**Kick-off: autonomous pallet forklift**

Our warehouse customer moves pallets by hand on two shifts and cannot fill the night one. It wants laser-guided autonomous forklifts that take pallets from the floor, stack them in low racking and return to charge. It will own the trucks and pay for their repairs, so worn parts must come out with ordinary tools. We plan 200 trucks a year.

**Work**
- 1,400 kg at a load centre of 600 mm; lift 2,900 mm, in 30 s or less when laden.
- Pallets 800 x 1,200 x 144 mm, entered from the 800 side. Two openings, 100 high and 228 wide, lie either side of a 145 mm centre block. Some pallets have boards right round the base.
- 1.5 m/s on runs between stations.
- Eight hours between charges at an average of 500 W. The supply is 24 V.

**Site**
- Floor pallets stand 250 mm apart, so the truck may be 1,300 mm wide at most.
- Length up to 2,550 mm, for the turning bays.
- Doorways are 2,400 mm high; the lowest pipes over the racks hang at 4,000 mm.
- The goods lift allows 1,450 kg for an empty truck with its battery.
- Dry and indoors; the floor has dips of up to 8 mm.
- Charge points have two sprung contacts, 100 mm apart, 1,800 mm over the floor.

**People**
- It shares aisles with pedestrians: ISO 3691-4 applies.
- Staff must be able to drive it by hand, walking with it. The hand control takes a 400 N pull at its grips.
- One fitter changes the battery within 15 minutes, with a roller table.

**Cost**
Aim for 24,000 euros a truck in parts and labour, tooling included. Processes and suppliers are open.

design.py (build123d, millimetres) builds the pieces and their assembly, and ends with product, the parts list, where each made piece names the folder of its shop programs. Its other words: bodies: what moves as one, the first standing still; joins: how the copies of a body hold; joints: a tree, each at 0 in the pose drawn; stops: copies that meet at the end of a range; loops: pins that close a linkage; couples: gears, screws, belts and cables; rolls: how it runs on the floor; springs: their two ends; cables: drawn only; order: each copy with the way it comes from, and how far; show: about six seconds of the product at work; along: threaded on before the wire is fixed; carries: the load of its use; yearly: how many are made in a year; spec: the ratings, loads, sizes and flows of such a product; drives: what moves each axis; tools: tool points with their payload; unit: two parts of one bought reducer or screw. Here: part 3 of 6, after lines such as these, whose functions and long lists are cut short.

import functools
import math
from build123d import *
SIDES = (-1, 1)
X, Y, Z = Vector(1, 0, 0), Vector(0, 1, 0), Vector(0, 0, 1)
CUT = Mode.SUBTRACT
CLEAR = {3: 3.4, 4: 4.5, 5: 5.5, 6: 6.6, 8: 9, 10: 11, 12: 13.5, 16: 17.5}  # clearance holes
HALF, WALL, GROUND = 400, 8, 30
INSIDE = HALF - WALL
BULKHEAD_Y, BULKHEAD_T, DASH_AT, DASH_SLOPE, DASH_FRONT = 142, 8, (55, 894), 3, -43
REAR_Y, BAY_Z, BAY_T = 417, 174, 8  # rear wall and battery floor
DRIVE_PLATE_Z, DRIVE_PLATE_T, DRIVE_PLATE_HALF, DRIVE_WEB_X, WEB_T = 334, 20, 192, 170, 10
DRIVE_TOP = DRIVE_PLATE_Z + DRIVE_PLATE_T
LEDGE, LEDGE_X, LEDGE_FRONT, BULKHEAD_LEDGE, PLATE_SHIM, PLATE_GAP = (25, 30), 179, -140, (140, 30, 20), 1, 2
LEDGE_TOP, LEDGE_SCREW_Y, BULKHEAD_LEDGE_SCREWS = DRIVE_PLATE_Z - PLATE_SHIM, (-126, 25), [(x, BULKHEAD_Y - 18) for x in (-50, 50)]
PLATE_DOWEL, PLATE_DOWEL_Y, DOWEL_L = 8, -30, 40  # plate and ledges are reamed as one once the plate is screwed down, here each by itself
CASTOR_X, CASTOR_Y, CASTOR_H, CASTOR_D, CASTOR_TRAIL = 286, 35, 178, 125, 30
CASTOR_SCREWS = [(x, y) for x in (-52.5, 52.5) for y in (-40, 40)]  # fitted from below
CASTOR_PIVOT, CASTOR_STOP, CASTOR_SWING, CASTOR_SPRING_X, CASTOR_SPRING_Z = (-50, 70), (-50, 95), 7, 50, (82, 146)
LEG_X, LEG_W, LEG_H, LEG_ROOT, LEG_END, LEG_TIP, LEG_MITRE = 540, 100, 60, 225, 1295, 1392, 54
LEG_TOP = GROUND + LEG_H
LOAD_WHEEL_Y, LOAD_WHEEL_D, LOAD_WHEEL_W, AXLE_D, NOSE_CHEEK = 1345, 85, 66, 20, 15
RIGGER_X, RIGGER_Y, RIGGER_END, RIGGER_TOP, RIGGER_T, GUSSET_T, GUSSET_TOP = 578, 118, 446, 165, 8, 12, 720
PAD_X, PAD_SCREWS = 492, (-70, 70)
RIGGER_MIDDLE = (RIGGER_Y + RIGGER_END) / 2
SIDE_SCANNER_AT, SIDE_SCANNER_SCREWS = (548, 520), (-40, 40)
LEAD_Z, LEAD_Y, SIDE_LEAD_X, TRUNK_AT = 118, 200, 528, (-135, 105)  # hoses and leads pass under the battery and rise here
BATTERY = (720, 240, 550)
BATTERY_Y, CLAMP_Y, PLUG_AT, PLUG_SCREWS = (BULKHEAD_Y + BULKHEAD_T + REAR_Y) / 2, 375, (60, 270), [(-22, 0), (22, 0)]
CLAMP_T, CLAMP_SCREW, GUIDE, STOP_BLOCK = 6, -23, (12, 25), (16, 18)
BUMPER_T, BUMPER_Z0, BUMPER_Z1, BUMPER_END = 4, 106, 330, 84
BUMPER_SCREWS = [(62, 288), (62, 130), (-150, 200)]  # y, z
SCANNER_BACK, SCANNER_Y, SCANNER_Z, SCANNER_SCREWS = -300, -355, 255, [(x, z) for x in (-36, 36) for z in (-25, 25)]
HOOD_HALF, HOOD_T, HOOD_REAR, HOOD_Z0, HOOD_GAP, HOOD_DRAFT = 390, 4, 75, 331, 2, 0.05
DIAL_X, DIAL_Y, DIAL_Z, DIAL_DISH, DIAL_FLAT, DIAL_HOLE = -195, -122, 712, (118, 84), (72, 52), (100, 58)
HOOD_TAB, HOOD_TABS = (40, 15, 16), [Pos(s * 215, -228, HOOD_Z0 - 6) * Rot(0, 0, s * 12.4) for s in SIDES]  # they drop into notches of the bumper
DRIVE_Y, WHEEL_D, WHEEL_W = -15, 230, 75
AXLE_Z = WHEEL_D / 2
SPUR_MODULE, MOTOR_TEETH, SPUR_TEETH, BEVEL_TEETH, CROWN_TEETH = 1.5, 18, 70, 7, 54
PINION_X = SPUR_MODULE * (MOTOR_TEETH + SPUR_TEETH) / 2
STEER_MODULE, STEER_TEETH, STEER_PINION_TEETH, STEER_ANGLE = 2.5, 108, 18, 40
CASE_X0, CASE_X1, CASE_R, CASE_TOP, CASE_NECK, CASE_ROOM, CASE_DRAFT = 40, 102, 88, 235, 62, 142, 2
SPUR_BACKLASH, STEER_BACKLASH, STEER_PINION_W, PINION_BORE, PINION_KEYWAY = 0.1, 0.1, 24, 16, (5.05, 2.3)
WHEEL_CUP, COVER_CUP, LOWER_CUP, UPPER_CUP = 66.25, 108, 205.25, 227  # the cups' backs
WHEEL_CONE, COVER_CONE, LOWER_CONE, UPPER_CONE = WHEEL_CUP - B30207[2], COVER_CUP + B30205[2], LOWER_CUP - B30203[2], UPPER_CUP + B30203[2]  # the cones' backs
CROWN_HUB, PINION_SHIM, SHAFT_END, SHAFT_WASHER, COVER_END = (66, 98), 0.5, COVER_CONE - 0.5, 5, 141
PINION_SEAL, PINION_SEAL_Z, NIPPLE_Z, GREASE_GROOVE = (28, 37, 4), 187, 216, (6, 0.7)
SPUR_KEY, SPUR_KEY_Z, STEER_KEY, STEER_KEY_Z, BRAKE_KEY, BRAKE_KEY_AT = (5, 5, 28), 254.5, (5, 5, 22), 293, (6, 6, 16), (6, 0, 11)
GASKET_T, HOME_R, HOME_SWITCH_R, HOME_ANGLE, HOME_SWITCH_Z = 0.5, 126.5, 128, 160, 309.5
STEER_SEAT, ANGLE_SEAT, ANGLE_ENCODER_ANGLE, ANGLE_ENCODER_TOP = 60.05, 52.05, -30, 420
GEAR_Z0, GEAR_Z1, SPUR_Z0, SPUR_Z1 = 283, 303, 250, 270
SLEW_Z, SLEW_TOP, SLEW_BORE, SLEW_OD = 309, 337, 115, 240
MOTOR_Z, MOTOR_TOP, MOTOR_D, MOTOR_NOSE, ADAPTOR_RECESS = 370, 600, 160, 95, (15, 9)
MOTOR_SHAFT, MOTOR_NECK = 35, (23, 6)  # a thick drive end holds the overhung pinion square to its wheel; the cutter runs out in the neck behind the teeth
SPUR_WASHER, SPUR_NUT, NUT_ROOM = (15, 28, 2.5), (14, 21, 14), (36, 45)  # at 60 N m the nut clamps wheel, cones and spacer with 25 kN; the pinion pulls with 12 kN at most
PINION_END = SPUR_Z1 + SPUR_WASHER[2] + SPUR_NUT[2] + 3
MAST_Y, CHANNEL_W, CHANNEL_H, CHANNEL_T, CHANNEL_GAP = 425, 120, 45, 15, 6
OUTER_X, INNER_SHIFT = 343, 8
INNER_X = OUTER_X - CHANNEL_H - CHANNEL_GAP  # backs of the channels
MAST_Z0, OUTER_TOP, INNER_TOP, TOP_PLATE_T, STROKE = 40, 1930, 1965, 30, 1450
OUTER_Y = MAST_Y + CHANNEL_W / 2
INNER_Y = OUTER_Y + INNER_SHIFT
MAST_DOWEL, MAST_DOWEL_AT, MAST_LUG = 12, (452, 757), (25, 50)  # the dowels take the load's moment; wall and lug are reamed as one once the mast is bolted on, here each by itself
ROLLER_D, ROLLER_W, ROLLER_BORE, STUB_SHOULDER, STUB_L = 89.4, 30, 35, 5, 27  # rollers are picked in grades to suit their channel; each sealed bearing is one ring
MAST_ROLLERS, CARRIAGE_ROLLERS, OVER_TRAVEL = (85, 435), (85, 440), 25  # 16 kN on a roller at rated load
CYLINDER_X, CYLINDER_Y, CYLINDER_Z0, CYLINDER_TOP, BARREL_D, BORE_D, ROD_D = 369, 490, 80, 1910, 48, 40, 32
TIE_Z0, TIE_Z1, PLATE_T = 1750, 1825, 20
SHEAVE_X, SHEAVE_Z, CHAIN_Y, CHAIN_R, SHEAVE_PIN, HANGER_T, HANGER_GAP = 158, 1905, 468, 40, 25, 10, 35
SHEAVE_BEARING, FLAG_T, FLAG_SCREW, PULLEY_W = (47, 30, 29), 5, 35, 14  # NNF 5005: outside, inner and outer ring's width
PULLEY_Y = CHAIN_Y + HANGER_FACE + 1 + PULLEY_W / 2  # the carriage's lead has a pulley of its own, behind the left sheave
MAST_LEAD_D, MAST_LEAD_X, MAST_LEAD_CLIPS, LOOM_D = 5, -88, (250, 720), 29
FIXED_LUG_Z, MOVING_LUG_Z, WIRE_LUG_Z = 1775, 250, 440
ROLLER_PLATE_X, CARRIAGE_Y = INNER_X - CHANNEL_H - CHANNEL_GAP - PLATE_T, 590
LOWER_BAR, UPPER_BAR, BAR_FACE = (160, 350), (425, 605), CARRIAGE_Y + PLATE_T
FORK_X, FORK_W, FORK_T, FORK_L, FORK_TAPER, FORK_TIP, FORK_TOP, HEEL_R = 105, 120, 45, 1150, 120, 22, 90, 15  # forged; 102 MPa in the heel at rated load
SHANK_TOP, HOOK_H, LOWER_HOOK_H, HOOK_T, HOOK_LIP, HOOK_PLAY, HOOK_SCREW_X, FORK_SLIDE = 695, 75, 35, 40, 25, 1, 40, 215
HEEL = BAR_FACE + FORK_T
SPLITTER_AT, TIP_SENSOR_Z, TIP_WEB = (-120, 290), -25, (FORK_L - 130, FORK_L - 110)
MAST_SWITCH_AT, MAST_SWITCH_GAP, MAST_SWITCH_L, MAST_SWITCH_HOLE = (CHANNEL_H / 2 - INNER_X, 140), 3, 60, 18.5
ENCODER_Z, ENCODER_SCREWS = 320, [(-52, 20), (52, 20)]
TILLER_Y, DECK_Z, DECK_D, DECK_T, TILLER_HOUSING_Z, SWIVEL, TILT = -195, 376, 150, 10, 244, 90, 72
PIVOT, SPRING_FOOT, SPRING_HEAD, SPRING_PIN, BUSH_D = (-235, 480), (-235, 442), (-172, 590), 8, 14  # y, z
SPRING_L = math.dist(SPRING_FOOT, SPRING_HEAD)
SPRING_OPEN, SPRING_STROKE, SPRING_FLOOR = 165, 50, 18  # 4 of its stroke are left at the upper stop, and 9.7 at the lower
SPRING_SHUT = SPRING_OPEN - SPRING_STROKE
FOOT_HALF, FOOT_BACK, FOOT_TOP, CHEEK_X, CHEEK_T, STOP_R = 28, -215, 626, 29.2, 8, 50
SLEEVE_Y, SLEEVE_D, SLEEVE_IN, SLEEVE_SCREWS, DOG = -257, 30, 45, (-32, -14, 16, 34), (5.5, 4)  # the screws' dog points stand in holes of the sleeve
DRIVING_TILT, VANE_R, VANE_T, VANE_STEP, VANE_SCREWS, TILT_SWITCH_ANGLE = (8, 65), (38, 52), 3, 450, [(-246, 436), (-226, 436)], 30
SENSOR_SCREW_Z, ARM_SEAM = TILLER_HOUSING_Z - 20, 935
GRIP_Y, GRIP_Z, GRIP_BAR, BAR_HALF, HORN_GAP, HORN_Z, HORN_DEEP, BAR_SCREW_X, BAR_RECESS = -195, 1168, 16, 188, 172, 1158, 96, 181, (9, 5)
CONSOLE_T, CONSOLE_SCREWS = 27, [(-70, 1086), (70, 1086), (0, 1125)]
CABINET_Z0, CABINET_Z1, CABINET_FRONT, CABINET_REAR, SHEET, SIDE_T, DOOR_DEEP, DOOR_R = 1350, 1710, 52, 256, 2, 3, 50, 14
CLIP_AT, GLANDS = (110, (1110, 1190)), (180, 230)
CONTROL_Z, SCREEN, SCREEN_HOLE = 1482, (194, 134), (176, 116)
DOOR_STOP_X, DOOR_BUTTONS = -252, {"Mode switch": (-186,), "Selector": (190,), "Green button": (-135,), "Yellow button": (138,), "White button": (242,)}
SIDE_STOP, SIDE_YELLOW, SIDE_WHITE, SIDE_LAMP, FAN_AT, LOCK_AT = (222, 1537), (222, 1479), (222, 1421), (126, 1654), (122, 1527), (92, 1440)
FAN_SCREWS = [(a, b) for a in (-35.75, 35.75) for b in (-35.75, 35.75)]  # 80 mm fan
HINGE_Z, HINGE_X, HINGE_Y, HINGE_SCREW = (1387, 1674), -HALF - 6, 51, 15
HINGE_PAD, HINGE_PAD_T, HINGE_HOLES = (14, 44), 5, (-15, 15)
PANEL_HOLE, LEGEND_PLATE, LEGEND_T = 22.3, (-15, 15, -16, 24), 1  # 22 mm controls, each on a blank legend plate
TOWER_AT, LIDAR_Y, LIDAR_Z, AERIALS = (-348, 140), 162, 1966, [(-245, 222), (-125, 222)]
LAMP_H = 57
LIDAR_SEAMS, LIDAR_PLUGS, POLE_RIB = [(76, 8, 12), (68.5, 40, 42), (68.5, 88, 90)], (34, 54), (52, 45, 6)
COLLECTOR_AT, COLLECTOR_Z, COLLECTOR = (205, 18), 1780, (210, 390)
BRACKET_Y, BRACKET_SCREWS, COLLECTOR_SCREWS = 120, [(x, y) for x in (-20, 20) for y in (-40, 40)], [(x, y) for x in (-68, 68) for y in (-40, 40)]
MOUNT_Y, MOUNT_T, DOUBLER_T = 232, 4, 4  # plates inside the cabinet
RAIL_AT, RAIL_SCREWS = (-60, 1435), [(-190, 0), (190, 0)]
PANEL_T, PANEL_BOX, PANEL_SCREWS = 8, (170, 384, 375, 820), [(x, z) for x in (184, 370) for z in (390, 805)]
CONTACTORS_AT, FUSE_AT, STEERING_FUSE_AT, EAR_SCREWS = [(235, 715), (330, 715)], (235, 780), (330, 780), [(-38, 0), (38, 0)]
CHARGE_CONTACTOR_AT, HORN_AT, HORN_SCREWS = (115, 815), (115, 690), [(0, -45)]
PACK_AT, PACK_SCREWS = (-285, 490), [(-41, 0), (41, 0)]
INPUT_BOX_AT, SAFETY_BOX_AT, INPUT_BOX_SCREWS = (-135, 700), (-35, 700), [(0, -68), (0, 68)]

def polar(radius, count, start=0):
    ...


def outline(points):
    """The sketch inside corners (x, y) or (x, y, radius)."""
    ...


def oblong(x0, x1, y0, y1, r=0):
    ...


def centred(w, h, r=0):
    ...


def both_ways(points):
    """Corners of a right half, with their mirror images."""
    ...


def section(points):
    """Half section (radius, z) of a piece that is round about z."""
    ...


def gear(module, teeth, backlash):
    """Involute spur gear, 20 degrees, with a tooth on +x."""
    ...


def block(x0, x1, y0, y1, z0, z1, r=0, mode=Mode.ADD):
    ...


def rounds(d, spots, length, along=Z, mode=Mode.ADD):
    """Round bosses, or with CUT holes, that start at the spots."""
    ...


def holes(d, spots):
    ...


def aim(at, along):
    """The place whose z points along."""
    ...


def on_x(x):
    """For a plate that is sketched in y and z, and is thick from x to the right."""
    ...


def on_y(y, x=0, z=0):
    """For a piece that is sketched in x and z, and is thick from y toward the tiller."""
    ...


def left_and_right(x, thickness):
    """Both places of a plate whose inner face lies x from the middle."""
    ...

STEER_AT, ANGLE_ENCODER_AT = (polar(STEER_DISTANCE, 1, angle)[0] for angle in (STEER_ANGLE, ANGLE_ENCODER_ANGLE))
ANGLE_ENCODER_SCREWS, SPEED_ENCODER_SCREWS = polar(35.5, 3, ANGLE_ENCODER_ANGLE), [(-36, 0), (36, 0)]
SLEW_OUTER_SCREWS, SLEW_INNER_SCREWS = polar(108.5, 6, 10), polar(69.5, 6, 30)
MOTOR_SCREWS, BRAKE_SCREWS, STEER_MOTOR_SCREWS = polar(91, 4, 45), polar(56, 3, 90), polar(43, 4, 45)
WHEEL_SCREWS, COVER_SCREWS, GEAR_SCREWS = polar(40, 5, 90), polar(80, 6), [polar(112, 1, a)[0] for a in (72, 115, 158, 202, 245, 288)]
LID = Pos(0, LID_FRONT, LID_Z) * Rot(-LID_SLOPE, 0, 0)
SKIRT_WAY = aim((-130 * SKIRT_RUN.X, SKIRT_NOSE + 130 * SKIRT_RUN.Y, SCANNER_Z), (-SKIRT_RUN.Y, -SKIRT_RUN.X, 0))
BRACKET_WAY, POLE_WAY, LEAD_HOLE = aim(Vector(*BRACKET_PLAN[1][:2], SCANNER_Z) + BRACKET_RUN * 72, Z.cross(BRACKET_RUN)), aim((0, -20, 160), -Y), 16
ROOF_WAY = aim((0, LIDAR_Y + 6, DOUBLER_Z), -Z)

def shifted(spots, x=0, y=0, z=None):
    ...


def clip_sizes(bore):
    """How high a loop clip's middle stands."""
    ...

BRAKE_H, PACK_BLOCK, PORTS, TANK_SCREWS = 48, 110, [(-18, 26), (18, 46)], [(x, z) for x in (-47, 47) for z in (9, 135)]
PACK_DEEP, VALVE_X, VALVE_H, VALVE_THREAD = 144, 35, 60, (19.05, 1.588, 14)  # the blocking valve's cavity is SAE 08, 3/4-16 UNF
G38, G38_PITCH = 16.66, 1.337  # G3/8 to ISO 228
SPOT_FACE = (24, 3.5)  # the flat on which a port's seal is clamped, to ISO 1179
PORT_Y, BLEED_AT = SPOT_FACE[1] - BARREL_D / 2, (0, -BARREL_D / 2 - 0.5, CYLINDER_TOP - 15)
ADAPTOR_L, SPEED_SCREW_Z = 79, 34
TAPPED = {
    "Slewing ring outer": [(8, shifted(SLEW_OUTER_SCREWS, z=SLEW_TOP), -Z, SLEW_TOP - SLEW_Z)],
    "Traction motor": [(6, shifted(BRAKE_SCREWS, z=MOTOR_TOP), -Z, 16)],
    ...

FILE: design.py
def tap(name):
    for d, spots, along, depth, *_ in TAPPED[name]:
        rounds(d, spots, depth, along, CUT)


def socket(across, z, depth):
    extrude(Pos(0, 0, z) * outline(polar(across / math.sqrt(3), 6)), -depth, mode=CUT)


def shank(d, length):
    return [(0, -length), (d / 2 - 0.6, -length), (d / 2, 0.6 - length)]


KEY = {3: 2.5, 4: 3, 5: 4, 6: 5, 8: 6, 10: 8, 12: 10}


@functools.cache
def make_screw(size):
    """A screw by its name: ISO4762 cap, ISO7380 button, ISO10642 countersunk, ISO4026 set, or tapping."""
    kind, sizes = size.split()
    d, length = (float(v) for v in sizes.lstrip("M").split("x"))
    with BuildPart() as screw:
        if kind == "ISO4762":
            r = {3: 5.5, 4: 7, 5: 8.5, 6: 10, 8: 13, 10: 16, 12: 18}[d] / 2
            revolve(section([*shank(d, length), (d / 2, 0), (r, 0), (r, 0.9 * d), (0.9 * r, d), (0, d)]))
            socket(KEY[d], d, 0.55 * d)
        elif kind == "ISO7380":
            r = {3: 5.7, 4: 7.6, 5: 9.5, 6: 10.5, 8: 14}[d] / 2
            revolve(section([*shank(d, length), (d / 2, 0), (r, 0), (r, 0.1 * d), (0.8 * r, 0.38 * d), (0.42 * r, 0.55 * d), (0, 0.55 * d)]))
            socket(0.6 * d, 0.55 * d, 0.35 * d)
        elif kind == "ISO10642":
            revolve(section([*shank(d, length), (d / 2, -0.62 * d), (1.12 * d, 0), (0, 0)]))
            socket(0.62 * d, 0, 0.44 * d)
        elif kind == "ISO4026":
            revolve(section([*shank(d, length), (d / 2, 0), (0, 0)]))
            socket(d / 2, 0, 0.5 * d)
        else:
            revolve(section([(0, -length), (0.4, -length), (d / 2, 0.8 * d - length), (d / 2, 0), (4, 0), (4, 2), (2.6, 3.4), (0, 3.4)]))
    return screw.part


def make_dog_screw(d, length):
    """ISO 4028."""
    r, shoulder = DOG[0] / 2, DOG[1] - length
    with BuildPart() as screw:
        revolve(section([(0, -length), (r - 0.3, -length), (r, 0.3 - length), (r, shoulder), (d / 2 - 0.6, shoulder), (d / 2, shoulder + 0.6), (d / 2, 0), (0, 0)]))
        socket(d / 2, 0, 0.5 * d)
    return screw.part


def make_nut(d, across, height):
    with BuildPart() as nut:
        extrude(outline(polar(across / math.sqrt(3), 6)), height)
        holes(d, [(0, 0)])
    return nut.part


def make_ring(bore, outside, z0, z1):
    """Bushes, seals, rollers, rubber grips and the like."""
    edge = min(0.08 * (outside - bore), 0.2 * (z1 - z0), 2)
    with BuildPart() as ring:
        revolve(section([(bore / 2, z0), (outside / 2, z0, edge), (outside / 2, z1, edge), (bore / 2, z1)]))
    return ring.part


def make_round(points):
    with BuildPart() as piece:
        revolve(section(points))
    return piece.part


def make_dowel(d, length):
    return make_round([(0, 0), (0.4 * d, 0), (d / 2, 0.1 * d), (d / 2, length - 0.1 * d), (0.4 * d, length), (0, length)])


def make_pull_dowel(d, bore):
    """ISO 8735, m6."""
    r = d / 2
    return make_round([(0, -DOWEL_L), (r - 1, -DOWEL_L), (r + 0.01, 1.5 - DOWEL_L), (r + 0.01, -1), (r - 0.6, 0), (bore / 2, 0), (bore / 2, -14), (0, -14)])


def make_circlip(groove, width, thickness):
    """It thins toward its two lugs."""
    r = groove / 2
    with BuildPart() as clip:
        rounds(groove + 1.6 * width, [(0.2 * width, 0, 0)], thickness)
        block(-r - 1.2 * width, -0.6 * r, -2 * width, 2 * width, 0, thickness, 0.3 * width)
        holes(groove, [(0, 0)])
        block(-groove, 0, -0.7 * width, 0.7 * width, 0, thickness, mode=CUT)
        holes(0.6 * width, [(-r - 0.55 * width, s * 1.35 * width) for s in SIDES])
    return clip.part


def make_key(width, height, length):
    """DIN 6885 A, lying along z, its height along x."""
    with BuildPart() as key:
        extrude(Plane.YZ * centred(width, length, width / 2 - 0.01), height)
    return key.part


def keyway(key, at):
    """Cuts a key's seat, its floor at that place."""
    extrude(Pos(at) * Plane.YZ.location * centred(key[0], key[2], key[0] / 2 - 0.01), key[1], mode=CUT)


def make_bush(hole):
    """Rubber, for a plate to 8 mm; its lip springs out in the hole."""
    r = hole / 2
    return make_round([(r - 3, -9), (r - 0.5, -9), (r + 0.3, -7), (r + 0.3, 0), (r + 2.5, 0), (r + 2.5, 2, 1), (r - 3, 2, 1)])


def make_oil_plug():
    with BuildPart() as plug:
        revolve(section([(0, -10), (6, -10), (6, 0), (8.5, 0), (8.5, 3), (0, 3)]))
        socket(6, 3, 7)
    return plug.part


def make_bleed_screw():
    with BuildPart() as screw:
        revolve(section([(0, -6), (2.5, -6), (2.5, 0), (5, 0), (5, 4.5, 1), (0, 4.5)]))
        socket(4, 4.5, 3)
    return screw.part


def make_grease_nipple():
    """DIN 71412 A."""
    with BuildPart() as nipple:
        revolve(section([(0, -6), (3, -6), (3, 3), (2.3, 4), (2.3, 6), (3.25, 7.5), (2.2, 10), (0, 10)]))
        extrude(outline(polar(7 / math.sqrt(3), 6)), 3)
        rounds(2, [(0, 0, -6)], 14, Z, CUT)
    return nipple.part


def make_hose_fitting():
    with BuildPart() as fitting:
        revolve(section([(4, -12), (G38 / 2, -12), (G38 / 2, 0), (10, 0), (10, 26), (7, 26), (7, 10), (4, 10)]))
        extrude(outline(polar(22 / math.sqrt(3), 6)), 10)
        holes(8, [(0, 0)])
    return fitting.part


def make_port_adaptor():
    """It reaches through the rear wall, so that a socket and a spanner get at it under the battery floor."""
    with BuildPart() as adaptor:
        revolve(section([(0, -12), (G38 / 2, -12), (G38 / 2, 0), (11, 0), (11, 3), (10, 3), (10, ADAPTOR_L - 15), (8, ADAPTOR_L - 15), (8, ADAPTOR_L), (0, ADAPTOR_L)]))
        extrude(Pos(0, 0, ADAPTOR_L - 21) * outline(polar(22 / math.sqrt(3), 6)), 10)
        holes(8, [(0, 0)])
    return adaptor.part


def make_hose_nut():
    with BuildPart() as nut:
        extrude(Pos(0, 0, ADAPTOR_L - 9) * outline(polar(19 / math.sqrt(3), 6)), 15)
        rounds(18, [(0, 0, ADAPTOR_L + 6)], 20)
        rounds(14, [(0, 0, ADAPTOR_L + 10)], 16, Z, CUT)
        holes(8, [(0, 0)])
        tap("Hose nut")
    return nut.part


def make_breather():
    with BuildPart() as breather:
        revolve(section([(0, -10), (6, -10), (6, 0), (8, 0), (8, 14, 2), (0, 14)]))
        extrude(outline(polar(17 / math.sqrt(3), 6)), 6)
        rounds(4, [(0, 0, -10)], 21, Z, CUT)
        rounds(2, [(-8, 0, 9)], 16, X, CUT)
    return breather.part


def make_bearing_ring(bore, outside, width, inner):
    split = bore + 0.32 * (outside - bore)
    return make_ring(bore, split, 0, width) if inner else make_ring(split + 0.08, outside, 0, width)


def make_taper_bearing(sizes, cone):
    """The cone with its rollers, or the cup, whose back is at z = 0."""
    bore, outside, width, cone_width, cup_width = sizes
    roller, lean = 0.22 * (outside - bore), 12
    race = lambda z: (bore + outside) / 4 + 0.55 * roller + (z - width / 2) * math.tan(math.radians(lean))
    if not cone:
        return make_round([(race(0), 0), (outside / 2, 0), (outside / 2, cup_width), (race(cup_width), cup_width)])
    track, front = lambda z: race(z) - 0.95 * roller, width - cone_width
    with BuildPart() as ring:
        revolve(section([(bore / 2, front), (track(front), front), (track(0.9 * width), 0.9 * width), (track(width) + roller / 3, 0.9 * width), (track(width) + roller / 3, width), (bore / 2, width)]))
        with PolarLocations(0, 14), Locations(Pos(race(width / 2), 0, width / 2) * Rot(0, lean, 0) * Pos(-roller / 2 - 0.03, 0, -0.04 * width)):
            Cylinder(roller / 2, 0.62 * width)
    return ring.part


def make_slewing_ring(inner):
    r, z0, z1 = 89, SLEW_Z, SLEW_TOP
    gap = -0.03 if inner else 0.03
    race = [(r + 8 * gap, z0), (r + 8 * gap, z0 + 6), (r + 8 + gap, (z0 + z1) / 2), (r + 8 * gap, z1 - 6), (r + 8 * gap, z1)]
    edge = (SLEW_BORE if inner else SLEW_OD) / 2
    with BuildPart() as ring:
        revolve(section([*race, (edge, z1), (edge, z0)]))
        if inner:
            holes(CLEAR[8], SLEW_INNER_SCREWS)
        else:
            tap("Slewing ring outer")
    return ring.part


def make_traction_motor():
    r, nose, bore = MOTOR_D / 2, MOTOR_NOSE / 2 - 0.02, MOTOR_SHAFT / 2 + 0.02
    fins = [p for z in range(420, 580, 16) for p in ((r, z), (r - 6, z), (r - 6, z + 8), (r, z + 8))]
    with BuildPart() as motor:
        revolve(section([(bore, 335), (nose, 335), (nose, MOTOR_Z), (100, MOTOR_Z), (100, MOTOR_Z + 12), (r, MOTOR_Z + 12), *fins, (r, MOTOR_TOP), (9.52, MOTOR_TOP), (9.52, 570), (50.4, 570), (50.4, 400), (bore, 400)]))
        block(-35, 35, r - 14, r + 26, 545, MOTOR_TOP - 4, 4)  # terminal box
        holes(CLEAR[8], MOTOR_SCREWS)
        tap("Traction motor")
    return motor.part


def make_traction_rotor():
    end = MOTOR_TOP + BRAKE_H + SPEED_SCREW_Z + 4
    shaft, neck, shoulder = MOTOR_SHAFT / 2, MOTOR_NECK[0] / 2, SPUR_Z1 + 2 + MOTOR_NECK[1]
    with BuildPart() as rotor:
        revolve(section([(0, SPUR_Z1), (neck, SPUR_Z1), (neck, shoulder, 2), (shaft - 1, shoulder), (shaft, shoulder + 1), (shaft, 400.1), (50, 400.1), (50, 569.9),
                         (9.5, 569.9), (9.5, MOTOR_TOP + 24), (6, MOTOR_TOP + 24), (6, end), (0, end)]))
        extrude(Pos(0, 0, SPUR_Z0 - 2) * Rot(0, 0, 180 / MOTOR_TEETH) * gear(SPUR_MODULE, MOTOR_TEETH, 0.1), SPUR_Z1 - SPUR_Z0 + 4)
        keyway(BRAKE_KEY, Vector(BRAKE_KEY_AT) + Z * MOTOR_TOP)
    return rotor.part


def make_brake_disc():
    with BuildPart() as disc:
        revolve(section([(9.5, 0.2), (48, 0.2), (48, 9.2), (17, 9.2), (17, 20), (9.5, 20)]))
        block(0, 12.3, -BRAKE_KEY[0] / 2, BRAKE_KEY[0] / 2, 0, 20, mode=CUT)
    return disc.part


def make_brake():
    with BuildPart() as brake:
        revolve(section([(50, 0), (64, 0), (64, BRAKE_H - 2), (62, BRAKE_H), (19, BRAKE_H), (19, 9.4), (50, 9.4)]))
        holes(6.4, BRAKE_SCREWS)
        tap("Brake")
    return brake.part


def make_speed_encoder():
    with BuildPart() as encoder:
        extrude(centred(84, 14, 4), 2)
        rounds(58, [(0, 0, 0)], SPEED_SCREW_Z - 4.1)
        holes(18.1, [(0, 0)])
        holes(CLEAR[4], SPEED_ENCODER_SCREWS)
    return encoder.part


def make_speed_encoder_hub():
    with BuildPart() as hub:
        revolve(section([(6.02, 2), (9, 2), (9, SPEED_SCREW_Z - 4), (12, SPEED_SCREW_Z - 4), (12, SPEED_SCREW_Z + 4), (6.02, SPEED_SCREW_Z + 4)]))
        tap("Speed encoder hub")
    return hub.part


def make_angle_encoder():
    pilot, top = ANGLE_SEAT / 2 - 0.025, ANGLE_ENCODER_TOP
    with BuildPart() as encoder:
        revolve(section([(5.02, 312), (pilot, 312), (pilot, DRIVE_TOP), (42, DRIVE_TOP), (42, DRIVE_TOP + 6), (29, DRIVE_TOP + 6), (29, top, 3), (0, top), (0, 350.1), (10.1, 350.1), (10.1, 339.9), (5.02, 339.9)]))
        holes(CLEAR[5], ANGLE_ENCODER_SCREWS)
    return encoder.part


def make_angle_pinion():
    with BuildPart() as pinion:
        revolve(section([(0, GEAR_Z1 - 3), (5, GEAR_Z1 - 3), (5, 340), (10, 340), (10, 350), (0, 350)]))
        extrude(Pos(0, 0, GEAR_Z1 - 15) * gear(STEER_MODULE, STEER_PINION_TEETH, STEER_BACKLASH), 12)
    return pinion.part


def make_bevel_pinion():
    """Its teeth pass through the seal, which runs on the ground collar behind them."""
    shoulder, land, thread, end = LOWER_CONE - PINION_SHIM, PINION_SEAL[0] / 2, SPUR_NUT[0] / 2, SPUR_Z1 - 0.5
    with BuildPart() as pinion:
        revolve(section([(0, 162), (8, 162), (11.5, 183), (11.5, 184.5), (land - 1, 184.5), (land, PINION_SEAL_Z - 0.5), (land, shoulder), (8.51, shoulder), (8.51, UPPER_CONE - 0.5),
                         (8, UPPER_CONE - 0.5), (8, end), (thread, end), (thread, PINION_END - 1), (thread - 1, PINION_END), (0, PINION_END)]))
        keyway(SPUR_KEY, (5, 0, SPUR_KEY_Z))
    return pinion.part


def make_crown_wheel():
    z0, z1 = CROWN_HUB
    with BuildPart() as wheel:
        revolve(section([(17.5, z0), (25, z0), (25, 84), (47, 84), (47, 74.3), (68, 77.8), (68, 92), (25, 95), (22.5, z1), (17.5, z1)]))
        block(-5, 5, -20.8, 20.8, 60, 100, mode=CUT)
    return wheel.part


def make_wheel_centre():
    half = WHEEL_W / 2
    with BuildPart() as centre:
        revolve(section([(25, 8), (86, 8, 6), (86, -half), (95, -half), (95, half), (86, half), (86, 22, 6), (25, 22)]))
        holes(CLEAR[12], WHEEL_SCREWS)
    return centre.part


def make_tyre(bore, d, width):
    return make_round([(bore / 2, -width / 2), (d / 2, -width / 2, 4), (d / 2, width / 2, 4), (bore / 2, width / 2)])


def make_steering_motor():
    with BuildPart() as motor:
        revolve(section([(10.02, 312), (30, 312), (30, DRIVE_TOP), (50, DRIVE_TOP), (50, DRIVE_TOP + 10), (36, DRIVE_TOP + 10), (36, 440), (33, 440), (33, 446), (36, 446), (36, 550), (25, 550), (25, 572), (0, 572), (0, 350.1), (20.1, 350.1), (20.1, 339.9), (10.02, 339.9)]))
        holes(CLEAR[6], STEER_MOTOR_SCREWS)
    return motor.part


def make_steering_motor_shaft():
    with BuildPart() as shaft:
        revolve(section([(0, GEAR_Z0 - 1.5), (8, GEAR_Z0 - 1.5), (8, GEAR_Z1 + 2), (10, GEAR_Z1 + 2), (10, 340), (20, 340), (20, 350), (0, 350)]))
        keyway(STEER_KEY, (5, 0, STEER_KEY_Z))
        tap("Steering motor shaft")
    return shaft.part


def make_castor_top():
    z = CASTOR_SPRING_Z[1]
    with BuildPart() as top:
        block(-67.5, 67.5, -55, 55, CASTOR_H - 10, CASTOR_H, 10)
        revolve(section([(0, z - 6), (16, z - 6), (16, z - 0.1), (10, z - 0.1), (10, z + 10.05), (40, z + 10.05), (40, CASTOR_H - 10), (0, CASTOR_H - 10)]))
        holes(CLEAR[10], CASTOR_SCREWS)
    return top.part


def make_castor_fork():
    z, (y, low) = CASTOR_SPRING_Z[1], CASTOR_PIVOT
    with BuildPart() as fork:
        block(-39.2, 39.2, y - 16, 40, z, z + 10, 10)
        block(-CASTOR_SPRING_X - 18, CASTOR_SPRING_X + 18, -18, 18, z, z + 10, 17)
        for place in left_and_right(33.2, 6):
            extrude(place * outline([(y - 16, z + 5), (y - 16, low - 16, 14), (y + 16, low - 16, 14), (y + 28, z + 5)]), 6)
        rounds(12, [(-39, *CASTOR_PIVOT)], 78, X)
        rounds(16.1, [(-40, *CASTOR_STOP)], 80, X, CUT)  # the arm's stop pins move in it
        rounds(20, [(s * CASTOR_SPRING_X, 0, z) for s in SIDES], 8, -Z)
        rounds(20.1, [(0, 0, z)], 10, Z, CUT)
    return fork.part


def make_castor_arm():
    z, (y, low), nose = CASTOR_SPRING_Z[0], CASTOR_PIVOT, CASTOR_TRAIL + 16
    with BuildPart() as arm:
        for place in left_and_right(27, 6):
            extrude(place * outline([(y - 12, low - 14, 10), (y - 12, CASTOR_STOP[1] + 9, 10), (y + 12, CASTOR_STOP[1] + 9, 10), (-20, z), (nose, z, 14), (nose, CASTOR_D / 2 - 16, 14)]), 6)
        rounds(22, [(-27, *CASTOR_PIVOT)], 54, X)
        rounds(20, [(-27, CASTOR_TRAIL, CASTOR_D / 2)], 54, X)
        for s in SIDES:
            rounds(10, [(s * 33, *CASTOR_STOP)], 6, X * s)
            block(*sorted((s * 33, s * (CASTOR_SPRING_X + 18))), -18, 18, z - 6, z)
            rounds(20, [(s * CASTOR_SPRING_X, 0, z)], 8)
        rounds(12.1, [(-40, *CASTOR_PIVOT)], 80, X, CUT)
    return arm.part


def make_castor_spring():
    length = CASTOR_SPRING_Z[1] - CASTOR_SPRING_Z[0]
    return make_round([(11, 0), (16, 0), (16, length), (11, length)])


def make_cylinder_barrel():
    r, end = BARREL_D / 2, 400 + STROKE
    with BuildPart() as barrel:
        revolve(section([(0, CYLINDER_Z0), (r, CYLINDER_Z0), (r, CYLINDER_TOP - 30), (r + 1.5, CYLINDER_TOP - 30), (r + 1.5, CYLINDER_TOP), (ROD_D / 2 + 0.05, CYLINDER_TOP), (ROD_D / 2 + 0.05, end), (BORE_D / 2, end), (BORE_D / 2, 135), (0, 135)]))
        rounds(SPOT_FACE[0], [(0, PORT_Y, LEAD_Z)], SPOT_FACE[1], -Y, CUT)
        rounds(12, [BLEED_AT], 2, -Y, CUT)
        rounds(8, [(0, -r, LEAD_Z)], r + 4, Y, CUT)  # the port, with its hose-burst valve
        rounds(6, [(0, 0, LEAD_Z)], 20, Z, CUT)
        tap("Cylinder barrel")
    return barrel.part


def make_cylinder_rod():
    with BuildPart() as rod:
        revolve(section([(0, 135), (BORE_D / 2 - 0.05, 135), (BORE_D / 2 - 0.05, 400), (ROD_D / 2, 400), (ROD_D / 2, INNER_TOP), (0, INNER_TOP)]))
        tap("Cylinder rod")
    return rod.part


def make_chain_anchor():
    with BuildPart() as anchor:
        rounds(16, [(0, 0, -75)], 120)
        block(-11, 11, -14, 14, 45, 80, 3)
    return anchor.part

def make_fork():
    """A forged blank, from its heel; the maker welds his hooks on."""
    top, half, straight = SHANK_TOP - FORK_TOP, FORK_W / 2, FORK_L - FORK_TAPER
    with BuildPart() as fork:
        side = [(-FORK_T, top), (0, top, 10), (0, 0, HEEL_R), (FORK_L, 0, 6), (FORK_L, -FORK_TIP, 6), (straight, -FORK_T, 150), (-FORK_T, -FORK_T, HEEL_R + FORK_T)]
        extrude(Plane.YZ * outline(side), half, both=True)
        extrude(outline(both_ways([(half, -FORK_T), (half, straight), (half - 15, FORK_L, 18)])), top, both=True, mode=Mode.INTERSECT)
        for y0, y1 in ((TIP_WEB[0] - 70, TIP_WEB[0]), (TIP_WEB[1], FORK_L + 10)):  # the sensor's pockets
            block(-19, 19, y0, y1, -FORK_T, TIP_SENSOR_Z + 18, 4, CUT)
        rounds(8, [(0, -FORK_T, TIP_SENSOR_Z)], TIP_WEB[0], Y, CUT)  # its lead's bore
        tap("Fork")
    return fork.part


def make_mast_roller():
    r, bore, z0 = ROLLER_D / 2, ROLLER_BORE / 2, CHANNEL_GAP / 2
    return make_round([(bore, STUB_SHOULDER), (32, STUB_SHOULDER), (32, z0), (r, z0, 2), (r, z0 + ROLLER_W, 2), (32, z0 + ROLLER_W), (32, STUB_L), (bore, STUB_L)])


def make_lead_pulley():
    """Its flanges run close under the top plate, which keeps the lead in."""
    r, rim, half, groove = CHAIN_R - MAST_LEAD_D / 2, INNER_TOP - SHEAVE_Z - 2.5, PULLEY_W / 2 - 1, MAST_LEAD_D / 2 + 0.5
    side = [(11.04, half), (rim, half), (rim, groove + 1), (r, groove, 2.5)]
    return make_round(side + [(p[0], -p[1], *p[2:]) for p in side[::-1]])


def make_battery():
    w, d, h = BATTERY
    with BuildPart() as battery:
        block(-w / 2, w / 2, -d / 2, d / 2, 0, h, 6)
        for s in SIDES:  # lifting notches
            extrude(on_x(s * w / 2) * outline([(-75, h), (-55, h - 50, 15), (-15, h - 50, 15), (40, h)]), 40, both=True, mode=CUT)
        rounds(24, [(-w / 2, y, h - 105) for y in (-50, 5)], 5, -X)  # on and off buttons
        tap("Battery")
    return battery.part


def make_battery_plug():
    with BuildPart() as plug:
        block(-35, 35, -45, 45, 0, 32, 5)
        block(-30, 30, 45, 55, 10, 22, 3)
        holes(CLEAR[6], PLUG_SCREWS)
    return plug.part


def make_power_pack():
    half = PACK_BLOCK / 2
    with BuildPart() as valve:
        block(-half, half, -40, 40, 0, PACK_DEEP, 3)
        rounds(90, [(0, -40, 72)], 12, -Y)  # the tank's spigot
        rounds(114, [(0, 40, 72)], 190, Y)  # motor
        block(-30, 30, 130, 205, 120, 175, 6)  # its contactor
        rounds(36, [(-VALVE_X, 0, PACK_DEEP)], 45)  # the lowering valve's coil
        rounds(22, [(-4, 24, PACK_DEEP)], 35)  # relief valve
        tap("Power pack")
    return valve.part


def make_blocking_valve():
    """A seat valve between the cylinders and the lowering valve; its spring shuts it, and oil passes only toward the cylinders."""
    r, depth = VALVE_THREAD[0] / 2, VALVE_THREAD[2]
    with BuildPart() as valve:
        revolve(section([(0, -depth), (r, -depth), (r, 10), (18, 10), (18, VALVE_H - 8, 2), (9, VALVE_H - 8), (9, VALVE_H), (0, VALVE_H)]))
        extrude(outline(polar(24 / math.sqrt(3), 6)), 10)
    return valve.part


def make_oil_tank():
    with BuildPart() as tank:
        extrude(Plane.XZ.offset(95) * oblong(-90, 90, 4, 152, 12), 203)
        fillet(tank.faces().sort_by(Axis.Y)[0].edges(), 10)
        rounds(140, [(0, -40, 72)], 60, -Y)
        extrude(Plane.XZ.offset(40) * oblong(-PACK_BLOCK / 2, PACK_BLOCK / 2, 1, 143, 6), 5)
        rounds(CLEAR[6], [(x, -40, z) for x, z in TANK_SCREWS], 5, -Y, CUT)
        rounds(90, [(0, -40, 72)], 12, -Y, CUT)
        rounds(28, [(70, -95, 130)], 30, Y)  # filler and breather
    return tank.part


def make_box_unit(w, h, depth, ears, screws, size, studs=()):
    """An electric unit on a base with screw holes, with its terminal studs."""
    with BuildPart() as unit:
        extrude(centred(*ears, 4), 4)
        extrude(centred(w, h, 5), depth)
        holes(CLEAR[size], screws)
        if studs:
            rounds(14, shifted(studs, z=depth), 10)
    return unit.part


def make_horn():
    with BuildPart() as horn:
        revolve(section([(0, 0), (20, 0), (20, 18), (38, 22), (38, 34), (12, 40), (0, 40)]))
        block(-9, 9, -54, 0, 0, 4, 3)
        holes(CLEAR[5], HORN_SCREWS)
    return horn.part


def make_disconnect_switch():
    with BuildPart() as switch:
        block(-40, 40, -28, 28, -70, 0, 5)
        rounds(22, [(0, 0, 0)], 20)
    return switch.part


def make_disconnect_knob():
    with BuildPart() as knob:
        revolve(section([(0, 0), (15, 0), (15, 14), (25, 16), (26, 38, 5), (0, 38)]))
        tap("Disconnect knob")
    return knob.part


def make_display():
    with BuildPart() as display:
        extrude(Pos(0, 0, 1) * Face(Wire([Edge.make_ellipse(64, 41)])), 6)
        extrude(Pos(0, 0, 1) * centred(DIAL_HOLE[0] - 4, DIAL_HOLE[1] - 4, 23), -42)
        rounds(30, [(-36, 6, 7)], 5)  # key switch
        block(-38, -34, -5, 17, 12, 30, 1)
    return display.part


def make_display_gasket():
    with BuildPart() as gasket:
        extrude(Pos(0, 0, -0.2) * Face(Wire([Edge.make_ellipse(66, 43)])), 1.2)
        extrude(centred(*DIAL_HOLE, 25), -HOOD_T)
        extrude(Pos(0, 0, 0.2 - HOOD_T) * centred(DIAL_HOLE[0] + 5, DIAL_HOLE[1] + 5, 27), -3)
        extrude(centred(DIAL_HOLE[0] - 4, DIAL_HOLE[1] - 4, 23), 10, both=True, mode=CUT)
    return gasket.part


def make_pane(w, h, r, z0, z1):
    with BuildPart() as pane:
        block(-w / 2, w / 2, -h / 2, h / 2, z0, z1, r)
    return pane.part


def make_safety_scanner():
    with BuildPart() as scanner:
        extrude(Plane.XZ.offset(-50) * outline([(-51, 0), (51, 0), (51, 106, 45), (-51, 106, 45)]), 102)
        tap("Safety scanner")
    return scanner.part


def make_side_scanner():
    with BuildPart() as scanner:
        extrude(centred(34, 96, 8), 5)
        block(-30, 30, -30, 30, 5, 58, 14)
        holes(CLEAR[5], [(0, y) for y in SIDE_SCANNER_SCREWS])
    return scanner.part


def make_draw_wire_encoder():
    with BuildPart() as encoder:
        block(-40, 40, -40, 40, 0, 84, 5)
        block(-60, 60, 10, 30, 0, 4, 3)
        rounds(14, [(0, 40, CHAIN_Y - MAST_Y)], 14, Y)
        holes(CLEAR[6], ENCODER_SCREWS)
    return encoder.part


def make_gas_spring_tube():
    end = SPRING_SHUT - 21
    with BuildPart() as tube:
        revolve(section([(0, 5), (5, 5), (5, 13), (9, 15), (9, end), (4.03, end), (4.03, SPRING_FLOOR), (0, SPRING_FLOOR)]))
        rounds(15, [(0.5 - CHEEK_X, 0, 0)], 2 * CHEEK_X - 1, X)
        rounds(SPRING_PIN + 0.1, [(-CHEEK_X, 0, 0)], 2 * CHEEK_X, X, CUT)
    return tube.part


def make_gas_spring_rod():
    with BuildPart() as rod:
        rounds(8, [(0, 0, SPRING_L - 5)], SPRING_SHUT - SPRING_FLOOR - 5, -Z)
        rounds(15, [(-5, 0, SPRING_L)], 10, X)
        rounds(SPRING_PIN + 0.1, [(-5, 0, SPRING_L)], 10, X, CUT)
    return rod.part


def make_tiller_sensor():
    with BuildPart() as sensor:
        revolve(section([(16.05, 0), (38, 0), (38, 15), (26, 15), (26, 12), (16.05, 12)]))
        holes(CLEAR[4], [(s * 32, 0) for s in SIDES])
    return sensor.part


def make_tiller_sensor_hub():
    z = SENSOR_SCREW_Z
    with BuildPart() as hub:
        revolve(section([(12.53, z - 4), (19, z - 4), (19, z + 4.9), (16, z + 4.9), (16, z + 16), (12.53, z + 16)]))
        tap("Tiller sensor hub")
    return hub.part


def make_throttle():
    with BuildPart() as throttle:
        rounds(22, [(-62, 0, 0)], 124, X)
        block(-20, 20, -15, 15, -20, 11, 3)
        rounds(GRIP_BAR + 0.1, [(-62, 0, 0)], 124, X, CUT)
        tap("Throttle")
    return throttle.part


def make_butterfly():
    with BuildPart() as wheel:
        extrude(outline([(30, 0, 26), (18, 26, 20), (-10, 42, 12), (-30, 0, 26), (-18, -26, 20), (10, -42, 12)]), 22)
        fillet(wheel.faces().filter_by(Plane.XY).edges(), 5)
        holes(22, [(0, 0)])
    return wheel.part


def make_belly_button():
    with BuildPart() as button:
        block(-32, 32, -29, 29, 1192, 1228, 14)
        fillet(button.faces().sort_by(Axis.Z)[-1].edges(), 11)
        block(-6, 6, -6, 6, 1180, 1193)
        block(-10, 10, -10, 10, 1179.1, 1187.3)
    return button.part


PANEL_BARREL = [(0, -20), (11, -20), (11, 0)]


def make_contact_block():
    with BuildPart() as contacts:
        rounds(29, [(0, 0, 0)], 8, -Z)
        block(-15, 15, -15, 15, -44, -8, 2)
        tap("Side contact block")
    return contacts.part


def make_screen():
    with BuildPart() as screen:
        extrude(centred(*SCREEN, 4), 6)
        extrude(Pos(0, 0, 5) * centred(SCREEN[0] - 14, SCREEN[1] - 14, 2), 1, mode=CUT)
        extrude(centred(SCREEN_HOLE[0] - 1, SCREEN_HOLE[1] - 1, 3), -38)
    return screen.part


def make_frame(outside, inside, z0, z1):
    with BuildPart() as frame:
        extrude(Pos(0, 0, z0) * centred(*outside, 3), z1 - z0)
        extrude(Pos(0, 0, z0) * centred(*inside, 3), z1 - z0, mode=CUT)
    return frame.part


def make_fan():
    with BuildPart() as fan:
        block(-40, 40, -40, 40, -25, 0, 4)
        holes(76, [(0, 0)])
        rounds(34, [(0, 0, -23)], 21)
        for k in range(5):
            extrude(Rot(0, 0, 72 * k) * Pos(0, 0, -14) * outline([(12, -5), (37.5, -12), (39, 3), (12, 5)]), 2)
        tap("Fan")
    return fan.part


def make_fan_grille():
    with BuildPart() as grille:
        extrude(centred(90, 90, 6), 6)
        holes(74, [(0, 0)])
        for d in (67, 56, 45, 34):
            rounds(d, [(0, 0, 3)], 3)
            rounds(d - 4, [(0, 0, 3)], 3, Z, CUT)
        rounds(22, [(0, 0, 3)], 3)
        for angle in (45, 135):
            extrude(Pos(0, 0, 3) * Rot(0, 0, angle) * centred(80, 3), 3)
        holes(CLEAR[4], FAN_SCREWS)
    return grille.part


def make_hinge_leaf(moving):
    s = -1 if moving else 1
    with BuildPart() as leaf:
        block(1, 6, *sorted((s * 6, s * 25)), -25, 25)
        for z0, z1 in [(-12, 12)] if moving else [(-25, -12.1), (12.1, 25)]:
            rounds(11, [(0, 0, z0)], z1 - z0)
            block(1, 5, *sorted((0, s * 7)), z0, z1)
        rounds(4.05 if moving else 4, [(0, 0, -25)], 50, Z, CUT if moving else Mode.ADD)
        rounds(CLEAR[4], [(0, s * HINGE_SCREW, z) for z in HINGE_HOLES], 6, X, CUT)
    return leaf.part


def make_lock_core():
    with BuildPart() as core:
        revolve(section([(0, -20.1), (7, -20.1), (7, 1.05), (9, 1.05), (9, 4), (0, 4)]))
        block(-4, 4, -4, 4, -24, -20)
        block(-1, 1, -6, 6, 2, 4, mode=CUT)
    return core.part


def make_lock_cam():
    with BuildPart() as cam:
        extrude(Pos(0, 0, -23.1) * outline([(10, 10, 6), (-10, 10, 6), (-12, 0), (-48.5, 0), (-48.5, 12, 2), (-60, 12, 4), (-60, -12, 8), (10, -12, 6)]), 3)
        block(-4, 4, -4, 4, -24, -20, mode=CUT)
    return cam.part


def make_loop_clip(bore):
    r, screw = clip_sizes(bore)
    with BuildPart() as clip:
        rounds(2 * r, [(0, -6, r)], 12, Y)
        block(0, screw + 7, -6, 6, 0, 2, 2)
        rounds(bore, [(0, -6, r)], 12, Y, CUT)
        holes(CLEAR[5], [(screw, 0)])
    return clip.part


def make_lidar():
    with BuildPart() as lidar:
        revolve(section([(0, 0), (80, 0), (80, 20), (70, 26), (70, 104, 6), (50, 112), (0, 112)]))
        for r, z0, z1 in LIDAR_SEAMS:
            revolve(section([(r, z0), (r + 10, z0), (r + 10, z1), (r, z1)]), mode=CUT)
        for z in LIDAR_PLUGS:  # M12 plugs, with their nuts
            rounds(15, [(40, -40, z)], 62, (1, -1, 0))
            rounds(18, [(52, -52, z)], 14, (1, -1, 0))
        tap("Lidar")
    return lidar.part


def make_collector_carrier():
    with BuildPart() as carrier:
        extrude(centred(*COLLECTOR, 8), 8)
        tap("Collector carrier")
    return carrier.part


def make_rail():
    with BuildPart() as rail:  # 35 x 7.5 to EN 60715
        extrude(Plane.YZ * outline(both_ways([(13.5, 0), (13.5, 6.5), (17.5, 6.5), (17.5, 7.5), (12.5, 7.5), (12.5, 1)])), 205, both=True)
        holes(CLEAR[4], RAIL_SCREWS)
    return rail.part


def make_rail_unit(w, h, depth):
    with BuildPart() as unit:
        block(-w / 2, w / 2, -h / 2, h / 2, 5, depth, 2)
        extrude(Plane.YZ * outline(both_ways([(15, 5), (15, 6.5), (17.5, 6.5), (17.5, 7.5)])), w, both=True, mode=CUT)
        for s in SIDES:  # terminal steps
            block(-w, w, *sorted((s * (h / 2 - 12), s * h)), 0.7 * depth, depth, mode=CUT)
    return unit.part


def make_standoff():
    with BuildPart() as standoff:
        extrude(outline(polar(3.2, 6)), 10)
        rounds(3, [(0, 0, 0)], 6, -Z)
        tap("Board standoff")
    return standoff.part


def make_button():
    return make_round([*PANEL_BARREL, (14.75, 0), (14.75, 11, 2), (11.5, 11), (11.5, 14, 2), (0, 14)])


def make_selector():
    with BuildPart() as selector:
        revolve(section([*PANEL_BARREL, (14.75, 0), (14.75, 11, 2), (11.5, 11), (11.5, 14), (0, 14)]))
        block(-3.5, 3.5, -11, 11, 14, 28, 3)
    return selector.part


def make_key_switch():
    with BuildPart() as switch:
        revolve(section([*PANEL_BARREL, (14.75, 0), (14.75, 11, 2), (9, 11), (9, 13), (0, 13)]))
        extrude(Plane.YZ * outline(both_ways([(4, 13), (4, 16), (11, 19, 3), (11, 34, 7)])), 2.5, both=True)  # the key
    return switch.part


def make_legend_plate():
    with BuildPart() as plate:
        extrude(oblong(*LEGEND_PLATE, 2), LEGEND_T)
        holes(PANEL_HOLE, [(0, 0)])
    return plate.part


def make_panel_nut():
    with BuildPart() as nut:
        extrude(outline(polar(15.5, 6)), -6)
        tap("Panel nut")
    return nut.part


def make_tower_lamp():
    return make_round([(0, 0), (33, 0), (35, 3), (35, LAMP_H - 3), (33, LAMP_H), (0, LAMP_H)])


# ---------------------------------------------------------------- where the copies stand

def pair(x, y, z):
    return [Pos(s * x, y, z) for s in SIDES]


def facing(y, thickness):
    """A cross plate that ends at y, on the left and on the right."""
    return [Pos(0, y - thickness) * Rot(0, 0, 180) * on_y(0), on_y(y)]


def cylinders(z):
    return [Pos(0, CYLINDER_Y, z) * turn * Pos(CYLINDER_X, 0) for turn in ROUND]


def spread(place, spots, z, along=Z):
    return [place * aim((x, y, z), along) for x, y in spots]


def on_sides(spot, x=HALF):
    return [aim((s * x, *spot), X * s) for s in SIDES]


def on_door(*names):
    return [on_y(0, x, CONTROL_Z) for name in names for x in DOOR_BUTTONS[name]]


def on_legend(places):
    return [place * Pos(0, 0, LEGEND_T) for place in places]


def on_panel(spot):
    return on_y(BULKHEAD_Y - PANEL_T, *spot)


HERE, ROUND, OVER = [Pos()], [Rot(0, 0, 180), Pos()], [Rot(0, 180, 0), Pos()]
DRIVE, TILLER, GRIP = Pos(0, DRIVE_Y), Pos(0, TILLER_Y), Pos(0, GRIP_Y, GRIP_Z)
AXLE, PINION, STEER = DRIVE * Pos(0, 0, AXLE_Z) * on_x(0), DRIVE * Pos(PINION_X, 0), DRIVE * Pos(*STEER_AT)
STEER_SHAFT = STEER * Rot(0, 0, STEER_ANGLE + 180 / STEER_PINION_TEETH)
ANGLE_ENCODER, SPEED_ENCODER = DRIVE * Pos(*ANGLE_ENCODER_AT), DRIVE * Pos(0, 0, MOTOR_TOP + BRAKE_H)
PINION_BEARINGS = [PINION * aim((0, 0, LOWER_CUP), -Z), PINION * Pos(0, 0, UPPER_CUP)]
WHEEL_BEARING, COVER_BEARING = AXLE * aim((0, 0, WHEEL_CUP), -Z), AXLE * Pos(0, 0, COVER_CUP)
COVER = AXLE * Pos(0, 0, CASE_X1 + GASKET_T)
CASTORS, LOAD_WHEELS = pair(CASTOR_X, CASTOR_Y, 0), [aim((s * LEG_X, LOAD_WHEEL_Y, LOAD_WHEEL_D / 2), X) for s in SIDES]
CHEEKS = [Pos(s * LEG_X, 0) * place for s in SIDES for place in left_and_right(LEG_W / 2 - NOSE_CHEEK, NOSE_CHEEK)]
CLAMP, PACK, DIAL = Pos(-BATTERY[0] / 2, CLAMP_Y, BAY_Z), on_y(BULKHEAD_Y, *PACK_AT), on_y(DIAL_Y, DIAL_X, DIAL_Z)
SCANNER, SIDE_SCANNERS = on_y(SCANNER_BACK, 0, SCANNER_Z), pair(*SIDE_SCANNER_AT, LEG_TOP)
MAST_STUBS = [aim((s * INNER_X, OUTER_Y, z), X * s) for s in SIDES for z in MAST_ROLLERS]
CARRIAGE_STUBS = [aim((s * (ROLLER_PLATE_X + PLATE_T), INNER_Y, z), X * s) for s in SIDES for z in CARRIAGE_ROLLERS]
SHEAVES, FORKS = [on_y(CHAIN_Y, s * SHEAVE_X, SHEAVE_Z) for s in SIDES], pair(FORK_X, HEEL, FORK_TOP)
HOOKS, LOWER_HOOKS = ([place * turn * on_x(0) for place in pair(FORK_X, BAR_FACE, z)] for z, turn in ((UPPER_BAR[1], OVER[1]), (LOWER_BAR[0] - HOOK_PLAY, OVER[0])))
SPLITTER, INPUT_BOX = on_y(CARRIAGE_Y, *SPLITTER_AT), on_y(BULKHEAD_Y, *INPUT_BOX_AT)
CLIPS, LEAD_CLIPS = [aim((s * INSIDE, CLIP_AT[0], z), -X * s) for s in SIDES for z in CLIP_AT[1]], [aim((MAST_LEAD_X, MAST_Y, z), Y) for z in MAST_LEAD_CLIPS]
SAFETY_BOX, HORN, CONTACTORS = on_y(BULKHEAD_Y, *SAFETY_BOX_AT), on_y(BULKHEAD_Y, *HORN_AT), [on_panel(spot) for spot in CONTACTORS_AT]
PULLEY, VANE, SENSOR_HUB = on_y(PULLEY_Y, -SHEAVE_X, SHEAVE_Z), on_x(FOOT_HALF - VANE_T), TILLER * Rot(0, 0, -90)
FIXED_ANCHORS, MOVING_ANCHORS = pair(SHEAVE_X - CHAIN_R, CHAIN_Y, FIXED_LUG_Z), pair(SHEAVE_X + CHAIN_R, CHAIN_Y, MOVING_LUG_Z)
ENCODER = Pos(0, MAST_Y, ENCODER_Z) * Rot(0, 0, 180) * on_y(0)
MAST_SWITCH = aim((MAST_SWITCH_AT[0], MAST_Y + INNER_SHIFT - MAST_SWITCH_GAP, MAST_SWITCH_AT[1]), -Y)
VALVE = PACK * Pos(VALVE_X, 0, PACK_DEEP)
TILLER_BEARINGS = [TILLER * Pos(0, 0, z) for z in (TILLER_HOUSING_Z, DRIVE_PLATE_Z - 12)]
TILT_STOPS = [Pos(0, *PIVOT) * Rot(angle, 0, 0) * aim((s * CHEEK_X, FOOT_BACK + STOP_BLOCK[0] / 2 - PIVOT[0], z), -X * s) for s in SIDES for angle, z in ((0, 70), (TILT, -35))]
SWIVEL_STOPS = [TILLER * Rot(0, 0, s * SWIVEL) * Pos(-s * STOP_BLOCK[0], STOP_R, DRIVE_TOP) for s in SIDES]
CYLINDER_PORTS, HOSE_END = [aim((s * CYLINDER_X, CYLINDER_Y + PORT_Y, LEAD_Z), -Y) for s in SIDES], CYLINDER_Y + PORT_Y - ADAPTOR_L - 10
SPRING = aim((0, *SPRING_HEAD), Vector(0, *SPRING_FOOT) - Vector(0, *SPRING_HEAD))
CONSOLE_FRONT, CONSOLE_BACK = Pos(0, GRIP_Y - CONSOLE_T) * Rot(0, 0, 180) * on_y(0), on_y(GRIP_Y + CONSOLE_T)
SIDE_STOPS, DOOR_STOP, SCREEN_AT, LOCK = on_sides(SIDE_STOP), on_y(0, DOOR_STOP_X, CONTROL_Z), on_y(0, 0, CONTROL_Z), on_sides(LOCK_AT)[1]
HINGES, RAIL = [Pos(HINGE_X, HINGE_Y, z) for z in HINGE_Z], on_y(MOUNT_Y, *RAIL_AT)
TOWER, POLE, LIDAR = Pos(*TOWER_AT, CABINET_Z1), Pos(0, LIDAR_Y, CABINET_Z1), Pos(0, LIDAR_Y, LIDAR_Z)
GROMMETS = [*(aim((s * INSIDE, LEAD_Y, LEAD_Z), -X * s) for s in SIDES), *(aim((s * SIDE_LEAD_X, RIGGER_END + RIGGER_T, LEAD_Z), Y) for s in SIDES), SKIRT_WAY, BRACKET_WAY, POLE * Pos(0, 0, 6) * POLE_WAY, ROOF_WAY]
BRACKET, COLLECTOR_PLACE = Pos(COLLECTOR_AT[0], BRACKET_Y, CABINET_Z1), Pos(*COLLECTOR_AT, COLLECTOR_Z)

PLACES = {
    "Left wall": [on_x(-HALF)],
    "Right wall": [on_x(INSIDE)],
    "Bulkhead": HERE,
    "Rear wall": HERE,
    "Battery floor": [Pos(0, 0, BAY_Z - BAY_T)],
    "Battery guide": [Pos(0, y, BAY_Z) for y in (BULKHEAD_Y + BULKHEAD_T + GUIDE[0] / 2, REAR_Y - GUIDE[0] / 2)],
    "Swivel stop": SWIVEL_STOPS,
    "Battery stop": [Pos(BATTERY[0] / 2 + STOP_BLOCK[0] / 2 + 1, BATTERY_Y + s * 85, BAY_Z) for s in SIDES],
    "Skirt": HERE,
    "Drive plate": [Pos(0, 0, DRIVE_PLATE_Z)],
    "Drive web": left_and_right(DRIVE_WEB_X, WEB_T),
    "Drive ledge": pair(LEDGE_X, 0, LEDGE_TOP),
    "Bulkhead ledge": [Pos(0, 0, LEDGE_TOP)],
    "Castor plate": pair(CASTOR_X, CASTOR_Y, CASTOR_H),
    "Bumper boss": [Pos(0, 0, BUMPER_SCREWS[2][1]) * turn * Pos(0, 0, -PLATE_T / 2) for turn in OVER],
    "Left leg": [Pos(-LEG_X, 0, GROUND + LEG_H / 2)],
    "Right leg": [Pos(LEG_X, 0, GROUND + LEG_H / 2)],
    "Leg root": [Pos(0, 0, GROUND + LEG_H / 2) * turn for turn in OVER],
    "Wheel cheek": CHEEKS,
    "Outrigger": [Pos(0, RIGGER_MIDDLE) * turn for turn in ROUND],
    "Gusset": facing(RIGGER_Y, GUSSET_T),
    "Outrigger end": facing(RIGGER_END + RIGGER_T, RIGGER_T),
    "Load axle": LOAD_WHEELS,
    "Slide pad": pair(PAD_X, RIGGER_MIDDLE, RIGGER_TOP),
    "Battery clamp": [CLAMP],
    "Battery lid": [LID],
    "Bumper band": HERE,
    "Bumper sill": HERE,
    "Bumper floor": [Pos(0, 0, BUMPER_Z0)],
    "Bumper deck": [Pos(0, 0, BUMPER_Z1 - BUMPER_T)],
    "Scanner bracket": HERE,
    "Hood": HERE,
    "Hood tab": HOOD_TABS,
    "Left outer channel": [Pos(-OUTER_X, OUTER_Y) * Rot(0, 0, -90)],
    "Right outer channel": [Pos(OUTER_X, OUTER_Y) * Rot(0, 0, 90)],
    "Mast lug": on_sides(MAST_DOWEL_AT, OUTER_X),
